**Background**

Take-out robots on injection moulding machines lift small round and square parts out of the mould and set them on a belt. Our customers need a miniature four-jaw air gripper for this work and for light pick-and-place. The robot offers one air line with a 3/2 valve, and no wiring to the gripper.

**Goals**

- Grip parts from 30 to 45 mm across, from outside.
- Let the top 25 mm of a part stand up between the jaws.
- Bring all four jaws to bear on parts up to 1 mm out of round.
- Carry 0.4 kg at 5 bar by friction alone. Take a friction coefficient of 0.5 and a factor of 7.5 against slip, to cover the robot's accelerations.
- Open without help when the line is vented.
- Close in 0.15 s or less.
- Leave no marks on parts that arrive at up to 80 °C.

**Constraints**

- Air: filtered, 5 bar working, 8 bar at most, through a 6 x 4 mm tube.
- Mounting, both ways on every unit:
  - an M12 x 1 thread with nuts, through a 12.5 mm hole in a bracket up to 4 mm thick;
  - two M4 screws 16 mm apart, against a flat bar 10 mm deep.
- Room: a circle of 75 mm diameter and a height of 125 mm, air fitting included, with the jaws in any position.
- Mass: 160 g at most.
- Knocks: 100 N outward on one fingertip, without permanent damage or a loosened mount.
- Volume: 1,000 a year, made in batches.
- Works cost: 70 euros or less, assembled and tested.
- Loss of air may release the part; the robot's cell is guarded.

# The design

**What each jaw has to do**

The payload weighs 3.9 N. With the factor of 7.5, friction of 0.5 and four jaws, each pad must press with 3.9 × 7.5 / (4 × 0.5) = 14.7 N. I design for 15 N at 5 bar, on the smallest part as well as the largest. The other hard load is the 100 N knock, which acts at the end of a long lever on both the finger and the mount.

**Four jaws that don't wait for each other**

The obvious layout is one axial piston with a cone or links that move all the fingers. With a 1:1 wedge and the levers I end up with, it would need about 220 N, so a bore of about 24 mm. That can be built. But the fingers would be locked together: on a part 1 mm out of round, two opposite fingers touch first and stop the piston, and the other two hang clear. So each finger gets its own piston, and all four share one air chamber. They press almost equally wherever they meet the part. The price is that the gripper doesn't centre the part.

Parallel jaws would keep the pads square. Each would need about 10.2 mm of travel for the same range, against 4.1 mm for a piston working on a lever, so the arms would grow beyond 20 mm from the centre. They would also need four close guides to carry the grip's overhang, and those would add to the cost. I choose hinged fingers, each on a plain pin.

The body becomes a cross of four arms, 35 mm each way and 49 mm high. The pistons lie radially, 21 mm below the top. The pivots are 38 mm below the top and 12.5 mm from the centre. The front and rear arms begin 13.5 mm down, which leaves the upper face flat for the 10 mm mounting bar.

**Piston, lever and spring**

The finger's nose meets the piston 17 to 18 mm above the pivot, and the lowest pad rib is about 44 mm from the pivot. A 12 mm bore gives 113 mm² × 0.5 MPa = 57 N, of which the seal takes about 1.5 N. On a 30 mm part the return spring pushes back with 26 N at about 7 mm, so the grip is (55 × 17.1 − 26 × 7) / 43.9 = 17 N. I estimate that friction in the pin and nose takes 1 N of that. A 10 mm bore gives 39 N, and the same sum comes to under 11 N. So it is 12 mm.

The spring sits 6.5 mm below the pivot, between a pocket in the core and one in the finger. It gives about 20 N open and 27 N closed. Open, that is 19.5 × 6.5 / 18 = 7 N at the piston, against an estimated 5 N of seal drag after a long stand. A stronger spring would take grip away, so I leave it there and test the release.

Each piston is 6.5 mm long and runs in a blind bore whose floor is 5.5 mm from the centre. Neighbouring bores break into each other only in the last 0.5 mm, where no seal can reach. Two crossing 6 mm passages feed all four. Where the finger slot cuts the bore, I open the mouth to 12.8 mm with a 30° lead, so that the slot's edges can't cut the seal.

**Getting from a narrow pivot to a wide opening**

Open, the lowest ribs stand 46.8 mm apart and the tips of the pads much the same. The finger therefore steps outward by 11 mm below its pivot and then runs down 32.5 mm. It swings 13.5°, which closes the ribs to 26 mm. On a 30 mm part each pad still has 1.8 mm left before its stop.

Fingers and body are 6061-T6 aluminium; a steel body alone would weigh about 200 g. The leg is 8 × 4.5 mm. Its weakest section under the knock is the upper pad hole, where about 4 mm of width is left: 100 N × 21 mm / 13.5 mm³ = 156 MPa, against a yield near 275 MPa. At the hole's edge the stress peaks near yield, but only in a spot, so the leg keeps its shape. Above the eye the finger narrows to a waist, 3.2 mm at its thinnest, because every millimetre there would come off the length of the bore. That waist also lands on the slot's floor as the open stop. The heel lands on a lower floor as the closed stop.

The pivot is a bought 3 × 17 mm hardened dowel. One cheek is reamed to 3.02 mm and the other to 2.98 mm, so the pin slides through the first cheek and the eye and grips only in the far one. The eye is hard anodised and greased. That saves four bushes and eight clips.

The pads are silicone, which is soft and at ease at 80 °C; polyurethane would wear longer but is near its limit there. Three studs on each pad snap into stepped holes, so a worn pad is changed without glue.

**A mount that must not rock**

I could mill the mounting thread in one piece with the body, but then steel nuts would work on an anodised aluminium thread, and every body would need a taller block. A separate steel shank screws into the body by M8 x 1. A knock puts 100 N × 82 mm = 8.2 N m on its seat. Tightened to 6 N m it pulls with about 3.7 kN, and on a ring of 12 mm outside and 8.6 mm inside the seat opens at 3.7 kN × 2.27 mm = 8.4 N m. On paper that holds, barely, but the scatter of a tightening torque can use up the margin. So the shank is tempered 42CrMo4, which also survives if the preload has dropped. That saves the shank but doesn't keep the seat shut, so the collar must be wider or the torque higher before release. Thread locker holds it against the torque of the nuts.

The shank is hollow. An M5 nipple takes the 6 x 4 tube, and an O-ring under the spigot, squeezed by 20%, seals the port. There is no cable.

**Making a thousand a year**

A casting die for the body would be carried by a thousand bodies a year, which would still need their bores, slots and pin holes machined. Milling from square bar needs no die. Fingers are profiled from flat bar, pistons and shanks are turned, and only the pads need a mould. The four fingers, pads and pistons are identical, which gives 4,000 of each a year. Dowels, seals, nuts, washer and nipple are bought.

**Putting it together**

Each piston goes in with its seal, lips toward the air, down to the floor. The spring follows, then the finger with its pad already fitted. I push the finger in until eye and waist meet their floors and press the pin flush. The finger now retains both piston and spring, so air may be applied only after pinning. O-ring, shank, nuts, washer and nipple come last. For service, the pin is driven back out from the tight cheek.

**Check against the brief**

- Parts of 30 to 45 mm: met, 26 to 46.8 mm. A 45 mm part has only about 0.9 mm of entry clearance a side.
- 25 mm of part between the jaws: met, about 30 mm.
- All jaws bearing: met by the separate pistons, as long as the smallest part sits within about 1.3 mm of the centre; beyond that one jaw reaches its stop first.
- 0.4 kg at 5 bar: not yet shown. I calculate about 16 N a pad on the smallest part against 14.7 N, a lead that rests on my friction estimate, so the grip must be measured. At 3 bar the same margin leaves about half the payload.
- Opens when vented: to be tested, 7 N against about 5 N. If it sticks, or the grip falls short, spring and bore must be resized together.
- Closing in 0.15 s: to be tested. The pistons sweep only 1.9 cm³, and at 40 mm/s the stroke takes 0.1 s; the filling of the host's tube has still to be added.
- No marks at 80 °C: to be tested. A straight-sided part meets only the lowest ribs, since the pads tilt by up to 13° on a 30 mm part. If those ribs leave marks, they must be made broader or the silicone softer; a face tapered enough to lie flat would take up the entry clearance of a 45 mm part.
- Air supply, 8 bar: the tube fits; leak test to be done.
- Mounting: met both ways. The full M12 thread leaves 4.6 mm between the nuts.
- Room: met, 65 mm across against 75 mm. The height is 109 mm open and 112 mm closed, against 125 mm, because the tips drop 3 mm as they swing.
- Mass: met by estimate, 135 g against 160 g.
- Knock: met by calculation on the finger, 156 MPa against 275 MPa. Open at the shank's seat, where the lead of 8.4 N m over 8.2 N m is less than the scatter of the preload: to be tested once collar or torque is changed. To be tested on the M4 screws too: a sideways knock asks each to hold 100 N × 77 mm / 16 mm = 480 N by friction. The torque of screws and nuts has still to be set.
- Volume: batch processes suit 1,000 a year, but the machine hours are still to be worked out.
- Cost: not costed, which must be done against the 70 euros before release. Bar stock, plain pivots and repeated parts serve it.

Loss of air drops the part, as the brief allows. The return spring is small and works hard, so its life needs a cycling test.

design.py (build123d, millimetres) builds the pieces and their assembly, and ends with product, the parts list, where each made piece names the folder of its shop programs. Its other words: bodies: what moves as one, the first standing still; joins: how the copies of a body hold; joints: a tree, each at 0 in the pose drawn; stops: copies that meet at the end of a range; followers: pushed along until they touch; springs: their two ends; order: each copy with the way it comes from, and how far; show: about six seconds of the product at work; stands: false if it is held, hung or bolted down; mounted: what a wall, door or bench holds; part_of: the larger machine; carries: the load of its use; yearly: how many are made in a year; spec: the ratings, loads, sizes and flows of such a product; drives: what moves each axis; tools: tool points with their payload.

FILE: design.py
"""45#: miniature four-jaw air gripper, single acting, normally open.

Air comes down the shank into two crossing passages and drives four pistons outward. Each piston
pushes the tail of one finger, whose pad swings in. A spring below each pivot opens it again.
"""

from math import cos, pi, radians, sin, sqrt, tan

from build123d import *


# Body: a cross of four arms, the front and rear ones beginning lower. Its origin is the middle of the top face; depths count down from there.
BODY_W = 35
BODY_T = 17
BODY_H = 49
BOSS_DEPTH = 13.5  # the rear boss is like the front one
BOSS_CORNER_R = 1
BOSS_ROOT_R = 1.5
ARM_END_R = 3
ARM_CHAMFER = 1
CHAMFER_RUN_OUT = 1.2  # the chamfer follows a corner this much lower, and so fades out round the arm's end
EDGE_BREAK = 0.3
TOP_CHAMFER = 0.5  # round the top face and the mounting holes
MOUNT_D = 4.5  # clearance for M4, ISO 273
MOUNT_PITCH = 16
MOUNT_DEPTH = 5
NOTCH_DEPTH = 10
NOTCH_H = 3.6
NOTCH_Y = 7.2
NOTCH_X = 5.5
BORE_D = 12
BORE_DEPTH = 21
BORE_FLOOR = 5.5  # from the centre; it stops a piston before its seal can reach the next bore
PASSAGE_D = 6  # joins the floors of opposite bores
MOUTH_D = 12.8  # wider than the seal's lip where the slot breaks in, so that the slot's edges can't cut it
LEAD_ANGLE = 30  # from the mouth into the bore
PIVOT_R = 12.5
PIVOT_DEPTH = 38
PIN_D = 3  # hardened dowel, m6
PIN_L = BODY_T
PIN_END_R = 0.7  # its rounded end finds the finger's eye
PIN_ENTRY_D = 3.02  # reamed: the dowel slides through this cheek and the eye, and so lines the finger up
PIN_SEAT_D = 2.98  # reamed in line with it: only the far cheek grips the dowel
PIN_ENTRY = {"right": (0, -1, 0), "rear": (1, 0, 0), "left": (0, -1, 0), "front": (1, 0, 0)}  # the side that each dowel comes from
SLOT_W = 8.2
POCKET_FLOOR = 9  # from the centre; the eye is pushed against it for pinning, 0.2 past its place
POCKET_ABOVE = 9  # from the pivot
POCKET_BELOW = 9.6  # from the pivot; what is left under it is the closed stop
POCKET_R = 2.2
PORT_D = 8  # M8 x 1 for the shank
PORT_THREAD = 14
PORT_DEPTH = 16  # to the flat floor on which the shank's O-ring lies
FINE_PITCH = 1

# Finger. Its origin is the pivot, x points outward.
FINGER_W = 8
EYE_D = 3.1  # reamed, 3.06 when hard anodised; runs greased on the dowel
EYE_R = 3.3
BLEND_R = 3.2  # smallest hollow, for a 6 mm cutter
INNER_X = 2  # inner face below the eye
WAIST_X = 4.2  # inner face above the eye: it lies on the slot's floor when open, and leaves the bore its length
BACK_X = 8.6
TAIL_X = 4.5
NOSE_X, NOSE_R = 3, 3.3  # bears greased on the piston
NOSE_Z = 18  # the drive's lever arm; the nose meets the piston's middle as the finger closes
TAIL_BEND_Z, TAIL_BEND_R = 19.6, 6
BACK_BEND_Z, BACK_BEND_R = 10.6, 14
CRANK_ANGLE = 14
CRANK_R = 9
HEEL_Z, HEEL_R = -12, 3  # meets the closed stop
KNEE_X, KNEE_Z, KNEE_R = 19.7, -12.4, 2.5
LEG_L = 32.5
LEG_T = 4.5
LEG_LEAN = 1.5  # the tips lean in when open
TIP_R = 0.5
SWING = 13.5  # the pads close from 47 to 26, for parts of 30 to 45

# Pad. Its origin is the middle of its back, z along the studs.
TIP_T = 8
PAD_L = 25
PAD_EDGE_R = 2
PAD_CORNER_R = 0.8
RIB_COUNT, RIB_PITCH, RIB_R, RIB_L = 14, 1.6, 0.5, 4.8
PAD_T = TIP_T - LEG_T - RIB_R
STUD_COUNT, STUD_PITCH = 3, 9
STUD_HOLE_D = 4
STUD_NECK_D, STUD_NECK_L = 3, 2
STUD_LEAD_D = 3.9  # countersink on the pad's side of the finger, wider than the head
STUD_HEAD_D, STUD_TIP_D, STUD_HEAD_L, STUD_LAND = 3.7, 2.8, 2.3, 0.6
STEM_L, STEM_END_D = 12, 2  # each stud is moulded with a stem to pull it in by, which is then cut off

# Piston: both lands stay in the true bore over the whole stroke
PISTON_D = 11.9
PISTON_L = 6.5
PISTON_CONE = 0.6  # leads the piston in, and clears its neighbours
GROOVE_D, GROOVE_W = 9, 2.5  # JIS B 2406 P9, for a mini Y lip seal 9 x 12
GROOVE_FROM = 1.6

# Lip seal, greased, lips toward the air: vented, it drags about 1.5 N, and 5 N after standing
SEAL_H, SEAL_HOLLOW = 2.1, 1.2
LIP_T, LIP_EDGE = 0.5, 0.25
LIP_PRESS = 0.25  # each lip stands this far past its face when free
SEAL_HEEL_GAP = 0.1

# Return spring: 19.5 N open and 27 N closed, which push the piston home with 7 and 11 N
SPRING_D, SPRING_WIRE, SPRING_COILS, SPRING_FREE = 5, 0.8, 11, 18.6
SPRING_BELOW = 6.5  # from the pivot
SPRING_SEAT_D = 5.4
SEAT_MOUTH_D = 6
CORE_SEAT = 3.3  # floor of the seat in the body, from the centre
FINGER_SEAT = 5.6  # floor of the seat in the finger, from the pivot; the coils stay apart at the closed stop
SEAT_RELIEF = 0.1  # its countersink begins this far before the face, and clears the eye's blend

# Shank. Its origin is the shoulder that seats on the body.
SHANK_D = 12  # M12 x 1, for a 12.5 hole in the bracket; the thread is drawn plain
SHANK_H = 15.5
COLLAR_H = 1  # as wide as the thread; drawn down with 3.7 kN, its seat stays shut under a knock on a fingertip
RELIEF_L = 1.5  # run-out of the M12 thread
NECK_L = 2  # run-out of the spigot's thread
SPIGOT_THREAD = 12.5  # engages 1.2 diameters; a plain end runs on to the O-ring
THREAD_CHAMFER = 0.7
RING_BORE, CORD, RING_GAP = 3.5, 1.5, 1.2  # O-ring under the spigot's end, squeezed 20 %
AIRWAY_D = 2.5
SOCKET_AF, SOCKET_DEPTH = 3.55, 14  # under the air port, for a 3.5 hexagon key, ISO 2936
SOCKET_DRILL_D, SOCKET_DRILL_L = 3.6, 15
INLET_D, INLET_PITCH = 5, 0.8  # M5 air port
INLET_THREAD, INLET_DRILL_D, INLET_DRILL_L = 7, 4.2, 9
DRILL_POINT = 140

# Bought fittings
NUT_AF, NUT_H = 16, 3.5
NUT_PLACES = [(3.3, 54), (8.5, 24)]  # height over the body, turn
WASHER_D, WASHER_BORE, WASHER_T = 7.5, 5.1, 0.5
NIPPLE_AF, NIPPLE_HEX_H = 7, 2.4
NIPPLE_THREAD = 6
BARB_D, BARB_ROOT_D, BARB_NECK, BARB_L, BARB_COUNT = 4.6, 3.8, 1.5, 3.2, 2  # for 6 x 4 tube
NIPPLE_BORE = 2

WORKING_BAR, MOST_BAR = 5, 8
PAD_NEWTONS = 15  # grip at each pad's lowest rib at the working pressure: 18 on a part of 45, 16 on one of 30
PAYLOAD_KG = 0.4  # at the working pressure: four pads, friction 0.5, safety factor 7.5
KNOCK_NEWTONS = 100  # at a fingertip
ARMS = {"right": 0, "rear": 90, "left": 180, "front": 270}


def swung(x, z):
    """Where a point of the finger lies, from the pivot, when the finger is closed."""
    a = radians(SWING)
    return x * cos(a) + z * sin(a), z * cos(a) - x * sin(a)


def on_leg(inward, down):
    """A point of the finger, measured from the knee across and along the leg."""
    a = radians(LEG_LEAN)
    return KNEE_X - inward * cos(a) - down * sin(a), KNEE_Z + inward * sin(a) - down * cos(a)


def leg_place(inward, down):
    """A place on the leg: z square to it and outward, x down along it."""
    x, z = on_leg(inward, down)
    return Location((x, 0, z), (0, 90 + LEG_LEAN, 0))


CRANK_SLOPE = tan(radians(CRANK_ANGLE))
PIVOT_Z = -on_leg(0, LEG_L)[1]
TOP_Z = PIVOT_Z + PIVOT_DEPTH
BORE_Z = TOP_Z - BORE_DEPTH
SPRING_Z = PIVOT_Z - SPRING_BELOW
SPRING_FITTED = PIVOT_R + FINGER_SEAT - CORE_SEAT
OPEN_STOP = PIVOT_R + WAIST_X
CLOSED_STOP = PIVOT_R + swung(INNER_X + HEEL_R, HEEL_Z + HEEL_R * tan(radians(45 - CRANK_ANGLE / 2)))[0] - HEEL_R
PISTON_BACK = PIVOT_R + NOSE_X - NOSE_R - PISTON_L
STROKE = swung(NOSE_X, NOSE_Z)[0] - NOSE_X
PAD_DOWN = LEG_L - PAD_L / 2
STUD_DOWNS = [PAD_DOWN + (k - (STUD_COUNT - 1) / 2) * STUD_PITCH for k in range(STUD_COUNT)]
STUD_ENTRIES = [on_leg(LEG_T, down) for down in STUD_DOWNS]
GRIP_ARM = -swung(*on_leg(TIP_T, PAD_DOWN + (RIB_COUNT - 1) / 2 * RIB_PITCH))[1]
SPIGOT_L = PORT_DEPTH - RING_GAP
NECK_D = PORT_D - 2 * THREAD_CHAMFER
RELIEF_D = SHANK_D - 2 * THREAD_CHAMFER
LEAD_L = (MOUTH_D - BORE_D) / 2 / tan(radians(LEAD_ANGLE))

UP = (Align.CENTER, Align.CENTER, Align.MIN)
DOWN = (Align.CENTER, Align.CENTER, Align.MAX)


def arm_outline(height, radius):
    """Two opposite arms seen from the side: square above, round at the lower ends."""
    with BuildSketch() as outline:
        Rectangle(BODY_W, height, align=(Align.CENTER, Align.MAX))
        fillet(outline.vertices().group_by(Axis.Y)[0], radius)
    return outline.sketch


def arm_pair(plane):
    """Two opposite arms at full height, with their long chamfers."""
    with BuildPart() as arms:
        extrude(plane * arm_outline(BODY_H + CHAMFER_RUN_OUT, ARM_END_R + ARM_CHAMFER / 2), BODY_T / 2, both=True)
        sides = arms.faces().filter_by(plane)
        chamfer([edge for edge in sides.edges() if edge.center().Z < -ARM_CHAMFER], ARM_CHAMFER)
        extrude(plane * arm_outline(BODY_H, ARM_END_R), BODY_T, both=True, mode=Mode.INTERSECT)
    return arms.part


def bosses():
    """The front and rear arms, which begin lower than the plate and blend into it."""
    with BuildPart() as blended:
        Box(BODY_W, BODY_T, 2 * BODY_H, align=DOWN)
        with BuildSketch(Plane.XZ) as outline:
            with Locations((0, -BOSS_DEPTH)):
                Rectangle(BODY_T, BODY_H, align=(Align.CENTER, Align.MAX))
            fillet(outline.vertices().group_by(Axis.Y)[-1], BOSS_CORNER_R)
        extrude(amount=BODY_W / 2, both=True)
        plate_faces = blended.faces().filter_by(Plane.XZ).sort_by(SortBy.AREA)[-2:]
        fillet([edge for face in plate_faces for edge in face.inner_wires()[0].edges()], BOSS_ROOT_R)
    return blended.part


def make_body():
    with BuildPart() as body:
        # The full cross with stock in its corners, trimmed to the plate and its blended bosses
        add(arm_pair(Plane.XZ))
        add(arm_pair(Plane.YZ))
        with Locations((0, 0, -BODY_H)):
            Box(BODY_T + 4 * BOSS_ROOT_R, BODY_T + 2 * BOSS_ROOT_R, BODY_H, align=UP)
        add(bosses(), mode=Mode.INTERSECT)

        # Chamfers round the top face and along the bosses' upper edges
        chamfer(body.faces().sort_by(Axis.Z)[-1].edges(), TOP_CHAMFER)
        with BuildSketch(Plane.YZ):
            with Locations((0, -BOSS_DEPTH)), GridLocations(BODY_W, 0, 2, 1):
                RegularPolygon(EDGE_BREAK, 4)
        extrude(amount=BODY_T / 2, both=True, mode=Mode.SUBTRACT)

        for side, angle in ARMS.items():
            # Seen on the end of this arm: x across, y up, z outward from the centre
            end = Plane.YZ.rotated((0, 0, angle))
            # Finger slot: its upper floor is the open stop, its lower floor the closed stop
            for floor, top in ((OPEN_STOP, BORE_DEPTH), (CLOSED_STOP, PIVOT_DEPTH)):
                with BuildSketch(end.offset(floor)):
                    with Locations((0, -top)):
                        Rectangle(SLOT_W, BODY_H, align=(Align.CENTER, Align.MAX))
                extrude(amount=BODY_W / 2, mode=Mode.SUBTRACT)
            with BuildSketch(end.offset(BODY_W / 2 - EDGE_BREAK)):
                with Locations((0, -BORE_DEPTH)):
                    Rectangle(SLOT_W, BODY_H, align=(Align.CENTER, Align.MAX))
            extrude(amount=2 * EDGE_BREAK, taper=-45, mode=Mode.SUBTRACT)
            with BuildSketch(end.offset(POCKET_FLOOR)):
                with Locations((0, POCKET_ABOVE - PIVOT_DEPTH)):
                    RectangleRounded(SLOT_W, POCKET_ABOVE + POCKET_BELOW, POCKET_R, align=(Align.CENTER, Align.MAX))
            extrude(amount=BODY_W / 2, mode=Mode.SUBTRACT)
            # Spring seat
            with Locations(end * Pos(0, -PIVOT_DEPTH - SPRING_BELOW, POCKET_FLOOR)):
                CounterSinkHole(SPRING_SEAT_D / 2, SEAT_MOUTH_D / 2, POCKET_FLOOR - CORE_SEAT, 90)
            # Blind bore for the piston, its mouth, and the lead-in for the seal
            with Locations(end * Pos(0, -BORE_DEPTH, BORE_FLOOR)):
                Cylinder(BORE_D / 2, BODY_W / 2, align=UP, mode=Mode.SUBTRACT)
            with Locations(end * Pos(0, -BORE_DEPTH, BODY_W / 2)):
                CounterSinkHole(MOUTH_D / 2, MOUTH_D / 2 + EDGE_BREAK, BODY_W / 2 - OPEN_STOP, 90)
            with Locations(end * Pos(0, -BORE_DEPTH, OPEN_STOP)):
                Cone(BORE_D / 2, MOUTH_D / 2, LEAD_L, align=DOWN, mode=Mode.SUBTRACT)
            # Pin hole: a slip fit in the first cheek, tight in the far one
            pivot, entry = end.from_local_coords((0, -PIVOT_DEPTH, PIVOT_R)), Vector(PIN_ENTRY[side])
            for way, d in ((entry, PIN_ENTRY_D), (-entry, PIN_SEAT_D)):
                with Locations(Plane(pivot + way * BODY_T / 2, z_dir=way)):
                    CounterSinkHole(d / 2, PIN_D / 2 + EDGE_BREAK, BODY_T / 2, 90)

        # The two crossing air passages
        for plane in (Plane.XZ, Plane.YZ):
            with Locations(plane * Pos(0, -BORE_DEPTH)):
                Cylinder(PASSAGE_D / 2, BODY_T, mode=Mode.SUBTRACT)

        # Port for the shank, with a flat floor and an airway into the crossing
        CounterSinkHole(PORT_D / 2, PORT_D / 2 + EDGE_BREAK, PORT_THREAD, 90)
        Hole((PORT_D - FINE_PITCH) / 2, PORT_DEPTH)
        Hole(AIRWAY_D / 2, BORE_DEPTH)

        # Mounting holes
        for face in (Plane.XZ, Plane.XZ.rotated((0, 0, 180))):
            with Locations(face * Pos(0, -MOUNT_DEPTH, BODY_T / 2)), GridLocations(MOUNT_PITCH, 0, 2, 1):
                CounterSinkHole(MOUNT_D / 2, MOUNT_D / 2 + TOP_CHAMFER, BODY_T / 2, 90)

        # Notch in the rear right edge
        with BuildSketch(Plane.XZ.offset(-BODY_T / 2)):
            with Locations((BODY_W / 2, -NOTCH_DEPTH - NOTCH_H / 2)):
                SlotOverall(2 * NOTCH_X, NOTCH_H)
        extrude(amount=NOTCH_Y, mode=Mode.SUBTRACT)
    return body.part


def finger_outline():
    """The finger seen from the side."""
    lean = radians(LEG_LEAN)
    knee_x, knee_z = on_leg(LEG_T, 0)
    crook = (knee_z - HEEL_Z + (knee_x - INNER_X) * CRANK_SLOPE) / (cos(lean) + sin(lean) * CRANK_SLOPE)
    # The waist is a hollow whose round ends touch the eye and the nose
    hollow_x = WAIST_X - BLEND_R
    low = hollow_x, sqrt((EYE_R + BLEND_R) ** 2 - hollow_x**2)
    high = hollow_x, NOSE_Z - sqrt((NOSE_R + BLEND_R) ** 2 - (NOSE_X - hollow_x) ** 2)
    corners = [
        ((TAIL_X, NOSE_Z + NOSE_R), 0),
        ((NOSE_X, NOSE_Z + NOSE_R), 0),
        ((NOSE_X, NOSE_Z), 0),
        (high, 0),
        (low, 0),
        ((0, 0), 0),
        ((INNER_X, 0), 0),
        ((INNER_X, HEEL_Z), HEEL_R),
        (on_leg(LEG_T, crook), BLEND_R),
        (on_leg(LEG_T, LEG_L), TIP_R),
        (on_leg(0, LEG_L), TIP_R),
        ((KNEE_X, KNEE_Z), KNEE_R),
        ((BACK_X, KNEE_Z + (KNEE_X - BACK_X) * CRANK_SLOPE), CRANK_R),
        ((BACK_X, BACK_BEND_Z), BACK_BEND_R),
        ((TAIL_X, TAIL_BEND_Z), TAIL_BEND_R),
    ]
    with BuildSketch() as outline:
        Polygon(*[point for point, _ in corners], align=None)
        for point, radius in corners:
            if radius:
                fillet(outline.vertices().sort_by_distance((*point, 0))[0], radius)
        # Eye, nose and waist
        Circle(EYE_R)
        with BuildLine():
            nose = CenterArc((NOSE_X, NOSE_Z), NOSE_R, 90, 180)
            Line(nose @ 1, nose @ 0)
        make_face()
        SlotArc(Edge.make_line(low, high), 2 * BLEND_R, mode=Mode.SUBTRACT)
        fillet([v for v in outline.vertices() if abs(v.X - INNER_X) < 1e-6 and -EYE_R < v.Y < 0], BLEND_R)
    return outline.sketch


def make_finger():
    with BuildPart() as finger:
        extrude(Plane.XZ * finger_outline(), FINGER_W / 2, both=True)
        chamfer(finger.faces().filter_by(Plane.XZ).edges(), EDGE_BREAK)
        # Pivot eye
        with Locations(Rot(90, 0, 0) * Pos(0, 0, FINGER_W / 2), Rot(-90, 0, 0) * Pos(0, 0, FINGER_W / 2)):
            CounterSinkHole(EYE_D / 2, EYE_D / 2 + EDGE_BREAK, FINGER_W / 2, 90)
        # Stepped holes for the pad's studs, countersunk on the pad's side
        with Locations(*[leg_place(0, down) for down in STUD_DOWNS]):
            CounterBoreHole(STUD_NECK_D / 2, STUD_HOLE_D / 2, LEG_T - STUD_NECK_L, LEG_T)
        lead = STUD_LEAD_D / 2 + SEAT_RELIEF
        with Locations(*[Location((x - SEAT_RELIEF, 0, z), (0, -90, 0)) for x, z in STUD_ENTRIES]):
            Cone(0, lead, lead, align=DOWN, mode=Mode.SUBTRACT)
        # Spring seat, with a flat floor
        with Locations(Location((INNER_X - SEAT_RELIEF, 0, -SPRING_BELOW), (0, -90, 0))):
            CounterSinkHole(SPRING_SEAT_D / 2, SEAT_MOUTH_D / 2, FINGER_SEAT - INNER_X + SEAT_RELIEF, 90)
    return finger.part


def make_pad():
    with BuildPart() as pad:
        Box(PAD_L, FINGER_W, PAD_T, align=DOWN)
        fillet(pad.edges().filter_by(Axis.X).group_by(Axis.Z)[0], PAD_EDGE_R)
        ends = pad.faces().filter_by(Plane.YZ)
        fillet([edge for edge in ends.edges() if edge.center().Z < -PAD_CORNER_R / 2], PAD_CORNER_R)
        # Gripping ribs
        with BuildPart(mode=Mode.PRIVATE) as rib:
            with BuildSketch():
                SlotOverall(RIB_L, 2 * RIB_R, rotation=90)
                split(bisect_by=Plane.YZ)
            revolve(axis=Axis.Y, revolution_arc=180)
        with Locations((0, 0, -PAD_T)), GridLocations(RIB_PITCH, 0, RIB_COUNT, 1):
            add(rib.part)
        # Studs: their heads are pulled through the finger and spring out behind the step
        with GridLocations(STUD_PITCH, 0, STUD_COUNT, 1):
            Cylinder(STUD_NECK_D / 2, STUD_NECK_L, align=UP)
            with Locations((0, 0, STUD_NECK_L)):
                Cylinder(STUD_HEAD_D / 2, STUD_LAND, align=UP)
            with Locations((0, 0, STUD_NECK_L + STUD_LAND)):
                Cone(STUD_HEAD_D / 2, STUD_TIP_D / 2, STUD_HEAD_L - STUD_LAND, align=UP)
    return pad.part


def moulded_pad():
    """The pad as it leaves the mould, with a pull stem on each stud."""
    with BuildPart() as pad:
        add(make_pad())
        with Locations((0, 0, STUD_NECK_L + STUD_HEAD_L)), GridLocations(STUD_PITCH, 0, STUD_COUNT, 1):
            Cone(STUD_TIP_D / 2, STEM_END_D / 2, STEM_L, align=UP)
    return pad.part


def make_piston():
    """Its back is at z = 0, its crown on top."""
    with BuildPart() as piston:
        Cylinder(PISTON_D / 2, PISTON_L, align=UP)
        chamfer(piston.faces().sort_by(Axis.Z)[0].edges(), PISTON_CONE)
        chamfer(piston.faces().sort_by(Axis.Z)[-1].edges(), EDGE_BREAK)
        with BuildSketch(Plane.XY.offset(GROOVE_FROM)):
            Circle(BORE_D / 2)
            Circle(GROOVE_D / 2, mode=Mode.SUBTRACT)
        extrude(amount=GROOVE_W, mode=Mode.SUBTRACT)
    return piston.part


def make_lip_seal():
    """Drawn free. Its lips are at z = 0, its heel on top."""
    inner, outer = GROOVE_D / 2, BORE_D / 2
    with BuildPart() as seal:
        with BuildSketch(Plane.XZ):
            Polygon((inner - LIP_PRESS, LIP_EDGE), (inner - LIP_PRESS + LIP_T, 0), ((inner + outer) / 2, SEAL_HOLLOW),
                    (outer + LIP_PRESS - LIP_T, 0), (outer + LIP_PRESS, LIP_EDGE), (outer - SEAL_HEEL_GAP, SEAL_HOLLOW),
                    (outer - SEAL_HEEL_GAP, SEAL_H), (inner, SEAL_H), (inner, SEAL_HOLLOW), align=None)
        revolve(axis=Axis.Z)
    return seal.part


def make_spring():
    with BuildPart() as spring:
        with BuildSketch():
            Circle(SPRING_D / 2)
            Circle(SPRING_D / 2 - SPRING_WIRE, mode=Mode.SUBTRACT)
        extrude(amount=SPRING_FITTED)
    return spring.part


def shank_profile():
    """The shank's outside as (radius, z), from the spigot's end to the top."""
    return [
        (NECK_D / 2 - EDGE_BREAK, -SPIGOT_L),
        (NECK_D / 2, -SPIGOT_L + EDGE_BREAK),
        (NECK_D / 2, -SPIGOT_THREAD),
        (PORT_D / 2, -SPIGOT_THREAD + THREAD_CHAMFER),
        (PORT_D / 2, -NECK_L),
        (NECK_D / 2, -NECK_L),
        (NECK_D / 2, 0),
        (SHANK_D / 2, 0),
        (SHANK_D / 2, COLLAR_H),
        (RELIEF_D / 2, COLLAR_H),
        (RELIEF_D / 2, COLLAR_H + RELIEF_L),
        (SHANK_D / 2, COLLAR_H + RELIEF_L + THREAD_CHAMFER),
        (SHANK_D / 2, SHANK_H - THREAD_CHAMFER),
        (RELIEF_D / 2, SHANK_H),
    ]


def make_shank():
    with BuildPart() as shank:
        with BuildSketch(Plane.XZ):
            Polygon((0, -SPIGOT_L), *shank_profile(), (0, SHANK_H), align=None)
        revolve(axis=Axis.Z)
        # Air port, the socket's pilot hole and the airway, each step ending in the drill's point
        with Locations((0, 0, SHANK_H)):
            CounterBoreHole(INLET_DRILL_D / 2, INLET_D / 2, INLET_THREAD, INLET_DRILL_L)
        with Locations((0, 0, SHANK_H - INLET_DRILL_L)):
            CounterSinkHole(SOCKET_DRILL_D / 2, INLET_DRILL_D / 2, SOCKET_DRILL_L - INLET_DRILL_L, DRILL_POINT)
        with Locations((0, 0, SHANK_H - SOCKET_DRILL_L)):
            CounterSinkHole(AIRWAY_D / 2, SOCKET_DRILL_D / 2, SPIGOT_L + SHANK_H - SOCKET_DRILL_L, DRILL_POINT)
        # Hexagon socket: a straight key reaches it through the air port
        with BuildSketch(Plane.XY.offset(SHANK_H)):
            RegularPolygon(SOCKET_AF / 2, 6, major_radius=False)
        extrude(amount=-SOCKET_DEPTH, mode=Mode.SUBTRACT)
    return shank.part


def hexagon(across_flats, height):
    """A hexagon on z = 0, its corners turned off at 30 degrees."""
    corner = across_flats / sqrt(3)
    drop = (corner - across_flats / 2) * tan(radians(30))
    with BuildPart() as blank:
        with BuildSketch(Plane.XZ):
            Polygon((0, 0), (across_flats / 2, 0), (corner, drop), (corner, height - drop), (across_flats / 2, height), (0, height), align=None)
        revolve(axis=Axis.Z)
        with BuildSketch():
            RegularPolygon(corner, 6)
        extrude(amount=height, mode=Mode.INTERSECT)
    return blank.part


def make_nut():
    with BuildPart() as nut:
        add(hexagon(NUT_AF, NUT_H))
        Hole(SHANK_D / 2)
    return nut.part


def make_nipple():
    """Its origin is the face that bears on the washer."""
    foot = NIPPLE_HEX_H + BARB_NECK
    with BuildPart() as nipple:
        add(hexagon(NIPPLE_AF, NIPPLE_HEX_H))
        Cylinder(INLET_D / 2, NIPPLE_THREAD, align=DOWN)
        Cylinder(BARB_ROOT_D / 2, foot, align=UP)
        with Locations(*[(0, 0, foot + k * BARB_L) for k in range(BARB_COUNT)]):
            Cone(BARB_D / 2, BARB_ROOT_D / 2, BARB_L, align=UP)
        Hole(NIPPLE_BORE / 2)
    return nipple.part


def make_washer():
    with BuildPart() as washer:
        Cylinder(WASHER_D / 2, WASHER_T, align=UP)
        Hole(WASHER_BORE / 2)
    return washer.part


def make_pin():
    with BuildPart() as pin:
        Cylinder(PIN_D / 2, PIN_L, align=UP)
        fillet(pin.edges().filter_by(GeomType.CIRCLE), PIN_END_R)
    return pin.part


def make_o_ring():
    with BuildPart() as ring:
        Torus((RING_BORE + CORD) / 2, CORD / 2)
    return ring.part


if __name__ == "__main__":
    finger, pad, piston, spring, pin, nut = make_finger(), make_pad(), make_piston(), make_spring(), make_pin(), make_nut()
    piston_seal = make_lip_seal()
    arms = [Rot(0, 0, angle) for angle in ARMS.values()]
    pivot = Pos(PIVOT_R, 0, PIVOT_Z)
    outward = Rot(0, 90, 0)
    assembly = Compound(children=[
        Location((0, 0, TOP_Z)) * make_body(),  # Body-1
        *[arm * pivot * finger for arm in arms],  # Finger
        *[arm * pivot * leg_place(LEG_T, PAD_DOWN) * pad for arm in arms],  # Pad
        *[arm * pivot * Pos(0, PIN_L / 2, 0) * Rot(90, 0, 0) * pin for arm in arms],  # Pivot pin
        *[arm * Pos(PISTON_BACK, 0, BORE_Z) * outward * piston for arm in arms],  # Piston
        *[arm * Pos(PISTON_BACK + GROOVE_FROM + GROOVE_W - SEAL_H, 0, BORE_Z) * outward * piston_seal for arm in arms],  # Piston seal
        *[arm * Pos(CORE_SEAT, 0, SPRING_Z) * outward * spring for arm in arms],  # Return spring
        Location((0, 0, TOP_Z)) * make_shank(),  # Shank-1
        Location((0, 0, TOP_Z - PORT_DEPTH + RING_GAP / 2)) * make_o_ring(),  # Shank seal-1
        *[Location((0, 0, TOP_Z + height), (0, 0, turn)) * nut for height, turn in NUT_PLACES],  # Nut
        Location((0, 0, TOP_Z + SHANK_H)) * make_washer(),  # Nipple washer-1
        Location((0, 0, TOP_Z + SHANK_H + WASHER_T)) * make_nipple(),  # Nipple-1
    ])


def at(angle, x, y, z):
    """A point or direction of the right arm, turned to the arm at that angle."""
    c, s = round(cos(radians(angle))), round(sin(radians(angle)))
    return [x * c - y * s, x * s + y * c, z]


def thread(male, d, pitch, z0, z1):
    return {"male": male, "d": d, "pitch": pitch, "from": [0, 0, z0], "to": [0, 0, z1]}


def pistons_to(travel, seconds):
    return {"move": {f"{side} piston": travel for side in ARMS}, "seconds": seconds}


JAWS = [(n, side, angle) for n, (side, angle) in enumerate(ARMS.items(), 1)]
NEWTONS_PER_BAR = 0.1 * pi * BORE_D**2 / 4
NIPPLE_TOP = TOP_Z + SHANK_H + WASHER_T + NIPPLE_HEX_H + BARB_NECK + BARB_COUNT * BARB_L

product = {
    "name": "Pneumatic four-jaw mini gripper",
    "yearly": 1000,
    "pieces": {
        "Body": {"folder": "body", "material": "aluminium 6061-T6", "finish": "#6e6c66 anodised aluminium",
                 "threads": [thread(False, PORT_D, FINE_PITCH, 0, -PORT_THREAD)]},
        "Finger": {"folder": "finger", "material": "aluminium 6061-T6", "finish": "#6e6c66 anodised aluminium"},
        "Pad": {"folder": "pad", "material": "silicone", "finish": "#1228e0 rubber"},
        "Piston": {"folder": "piston", "material": "acetal (POM)", "finish": "black plastic"},
        "Return spring": {"folder": "return_spring", "material": "spring steel", "finish": "steel"},
        "Shank": {"folder": "shank", "material": "alloy steel 42CrMo4", "finish": "nickel",  # tempered as sold: its neck takes a knock on the fingertips
                  "threads": [thread(True, PORT_D, FINE_PITCH, -SPIGOT_THREAD, -NECK_L),
                              thread(True, SHANK_D, FINE_PITCH, COLLAR_H + RELIEF_L, SHANK_H),
                              thread(False, INLET_D, INLET_PITCH, SHANK_H, SHANK_H - INLET_THREAD)]},
        "Pivot pin": {"bought": f"hardened and ground dowel pin {PIN_D} m6 x {PIN_L}", "material": "bearing steel 100Cr6", "finish": "steel", "grams": 0.9},
        "Piston seal": {"bought": f"pneumatic mini Y lip seal MYA-9, {GROOVE_D} x {BORE_D} x {SEAL_H}, 70 Shore A, greased", "material": "rubber NBR", "finish": "black rubber", "grams": 0.1},
        "Shank seal": {"bought": f"ORING {RING_BORE}x{CORD}", "material": "rubber NBR"},
        "Nut": {"bought": f"thin panel nut M12x1, {NUT_AF} across flats", "material": "steel", "finish": "nickel", "grams": 3,
                "threads": [thread(False, SHANK_D, FINE_PITCH, 0, NUT_H)]},
        "Nipple washer": {"bought": f"nylon sealing washer M5, {WASHER_D} x {WASHER_T}", "material": "PA6", "finish": "white plastic", "grams": 0.02},
        "Nipple": {"bought": "barbed hose nipple M5 for 6 x 4 tube", "material": "brass", "finish": "nickel", "grams": 2.3,
                   "threads": [thread(True, INLET_D, INLET_PITCH, 0, -NIPPLE_THREAD)]},
    },
    "bodies": {
        "frame": ["Body-1"],
        **{f"{side} finger": [f"Finger-{n}", f"Pad-{n}"] for n, side, _ in JAWS},
        **{f"{side} piston": [f"Piston-{n}", f"Piston seal-{n}"] for n, side, _ in JAWS},
    },
    "joins": [
        *[[f"Pivot pin-{n}", "Body-1", "press"] for n, _, _ in JAWS],
        *[[f"Pad-{n}", f"Finger-{n}", "snap"] for n, _, _ in JAWS],
        ["Shank-1", "Body-1", "glue"],  # screwed in with high-strength thread locker, which bears the nuts' torque
    ],
    "joints": [
        *[{"name": f"{side} piston", "type": "slide", "on": "frame", "moves": f"{side} piston",
           "at": at(angle, PISTON_BACK + PISTON_L / 2, 0, BORE_Z), "axis": at(angle, 1, 0, 0), "range": [0, STROKE]} for _, side, angle in JAWS],
        *[{"name": f"{side} finger", "type": "hinge", "on": "frame", "moves": f"{side} finger",
           "at": at(angle, PIVOT_R, 0, PIVOT_Z), "axis": at(angle, 0, 1, 0), "range": [0, SWING]} for _, side, angle in JAWS],
    ],
    "followers": [{"joint": f"{side} finger", "between": [f"Finger-{n}", f"Piston-{n}"], "toward": -1} for n, side, _ in JAWS],
    "stops": [{"joint": f"{side} finger", "at": end, "between": [f"Finger-{n}", "Body-1"]} for n, side, _ in JAWS for end in (0, SWING)],
    "springs": [{"copy": f"Return spring-{n}", "from": ["frame", at(angle, CORE_SEAT, 0, SPRING_Z)],
                 "to": [f"{side} finger", at(angle, PIVOT_R + FINGER_SEAT, 0, SPRING_Z)]} for n, side, angle in JAWS],
    # Supply: one air line, 3 to 8 bar, from a 3/2 valve on the host robot; nipple, shank, port and passages feed all four pistons.
    # The gripper has no cable, board or sensor. A meter-in valve in the host's line sets the speed.
    # The pistons share that one line and are not controlled singly; air drives them out only, and the springs return them
    "drives": [{"joint": f"{side} piston", "by": ["Body-1", f"Piston-{n}"], "rated": round(WORKING_BAR * NEWTONS_PER_BAR),
                "peak": round(MOST_BAR * NEWTONS_PER_BAR), "speed": 40} for n, side, _ in JAWS],
    "tools": [{"on": "Body-1", "at": [0, 0, PAD_L / 2], "payload_kg": PAYLOAD_KG}],  # the point between the pads, whose friction carries the load
    "carries": [{"on": [f"Pad-{n}" for n, _, _ in JAWS], "newtons": 10 * PAYLOAD_KG}],
    "order": [
        {"put": ["Body-1"]},
        *[step for n, side, angle in JAWS for step in (
            {"group": f"{side} piston", "steps": [{"put": [f"Piston-{n}"]}, {"put": [f"Piston seal-{n}"], "from": at(angle, -1, 0, 0), "travel": 10}]},
            {"put": [f"@{side} piston"], "from": at(angle, 1, 0, 0), "travel": 20},  # greased, and pushed to the bore's floor
            {"put": [f"Return spring-{n}"], "from": at(angle, 1, 0, 0), "travel": 20},
            # The pad's stems go loosely through the finger; each is pulled until its head is through, and cut off
            {"group": f"{side} finger", "steps": [{"put": [f"Finger-{n}"]}, {"put": [f"Pad-{n}"], "from": at(angle, *Vector(-1, 0, tan(radians(LEG_LEAN)))), "travel": 10}]},
            {"put": [f"@{side} finger"], "from": at(angle, 1, 0, 0), "travel": 20},  # eye and nose greased; pushed until eye and waist lie on their floors
            {"put": [f"Pivot pin-{n}"], "from": list(PIN_ENTRY[side]), "travel": 30},  # slid through the eye, then pressed until the ram meets the body
        )],
        {"put": ["Shank seal-1"], "from": [0, 0, 1], "travel": 20},
        {"put": ["Shank-1"], "from": [0, 0, 1], "travel": 20},  # driven home by its socket at 6 N m
        {"put": ["Nut-1"], "from": [0, 0, 1], "travel": 20},
        {"put": ["Nut-2"], "from": [0, 0, 1], "travel": 15},
        {"put": ["Nipple washer-1"], "from": [0, 0, 1], "travel": 10},
        {"put": ["Nipple-1"], "from": [0, 0, 1], "travel": 10},
    ],
    "show": [pistons_to(STROKE, 1), pistons_to(STROKE, 0.8), pistons_to(0, 1.2), pistons_to(STROKE, 0.8), pistons_to(STROKE, 1), pistons_to(0, 1.2)],
    "stands": False,
    "part_of": "take-out robot",
    "mounted": ["Nut-1", "Nut-2"],  # they clamp the host robot's bracket, which is left out, between them
    "spec": {
        "grams": 135,
        "mates": [["Shank-1", "M12x1"], ["Body-1", f"holes {MOUNT_PITCH}"]],
        "flows": [{"of": "air", "bar": MOST_BAR, "in": [0, 0, NIPPLE_TOP - 1], "out": [0, 0, BORE_Z], "bore": NIPPLE_BORE}],  # ends behind the pistons and vents the way it came
        "work": [{"drive": f"{side} piston", "by": "fluid", "out": f"{side} finger", "travel": SWING,
                  "newtons": PAD_NEWTONS * GRIP_ARM, "rated": round(WORKING_BAR * NEWTONS_PER_BAR)} for side in ARMS],
        "loads": [{"in": "Body-1", "bar": MOST_BAR},
                  *[{"joint": f"{side} piston", "newtons": round(MOST_BAR * NEWTONS_PER_BAR)} for side in ARMS],
                  {"on": "Finger-1", "newtons": KNOCK_NEWTONS, "way": [1, 0, 0], "at": [PIVOT_R + on_leg(LEG_T, LEG_L)[0], 0, TIP_R]}],
    },
}
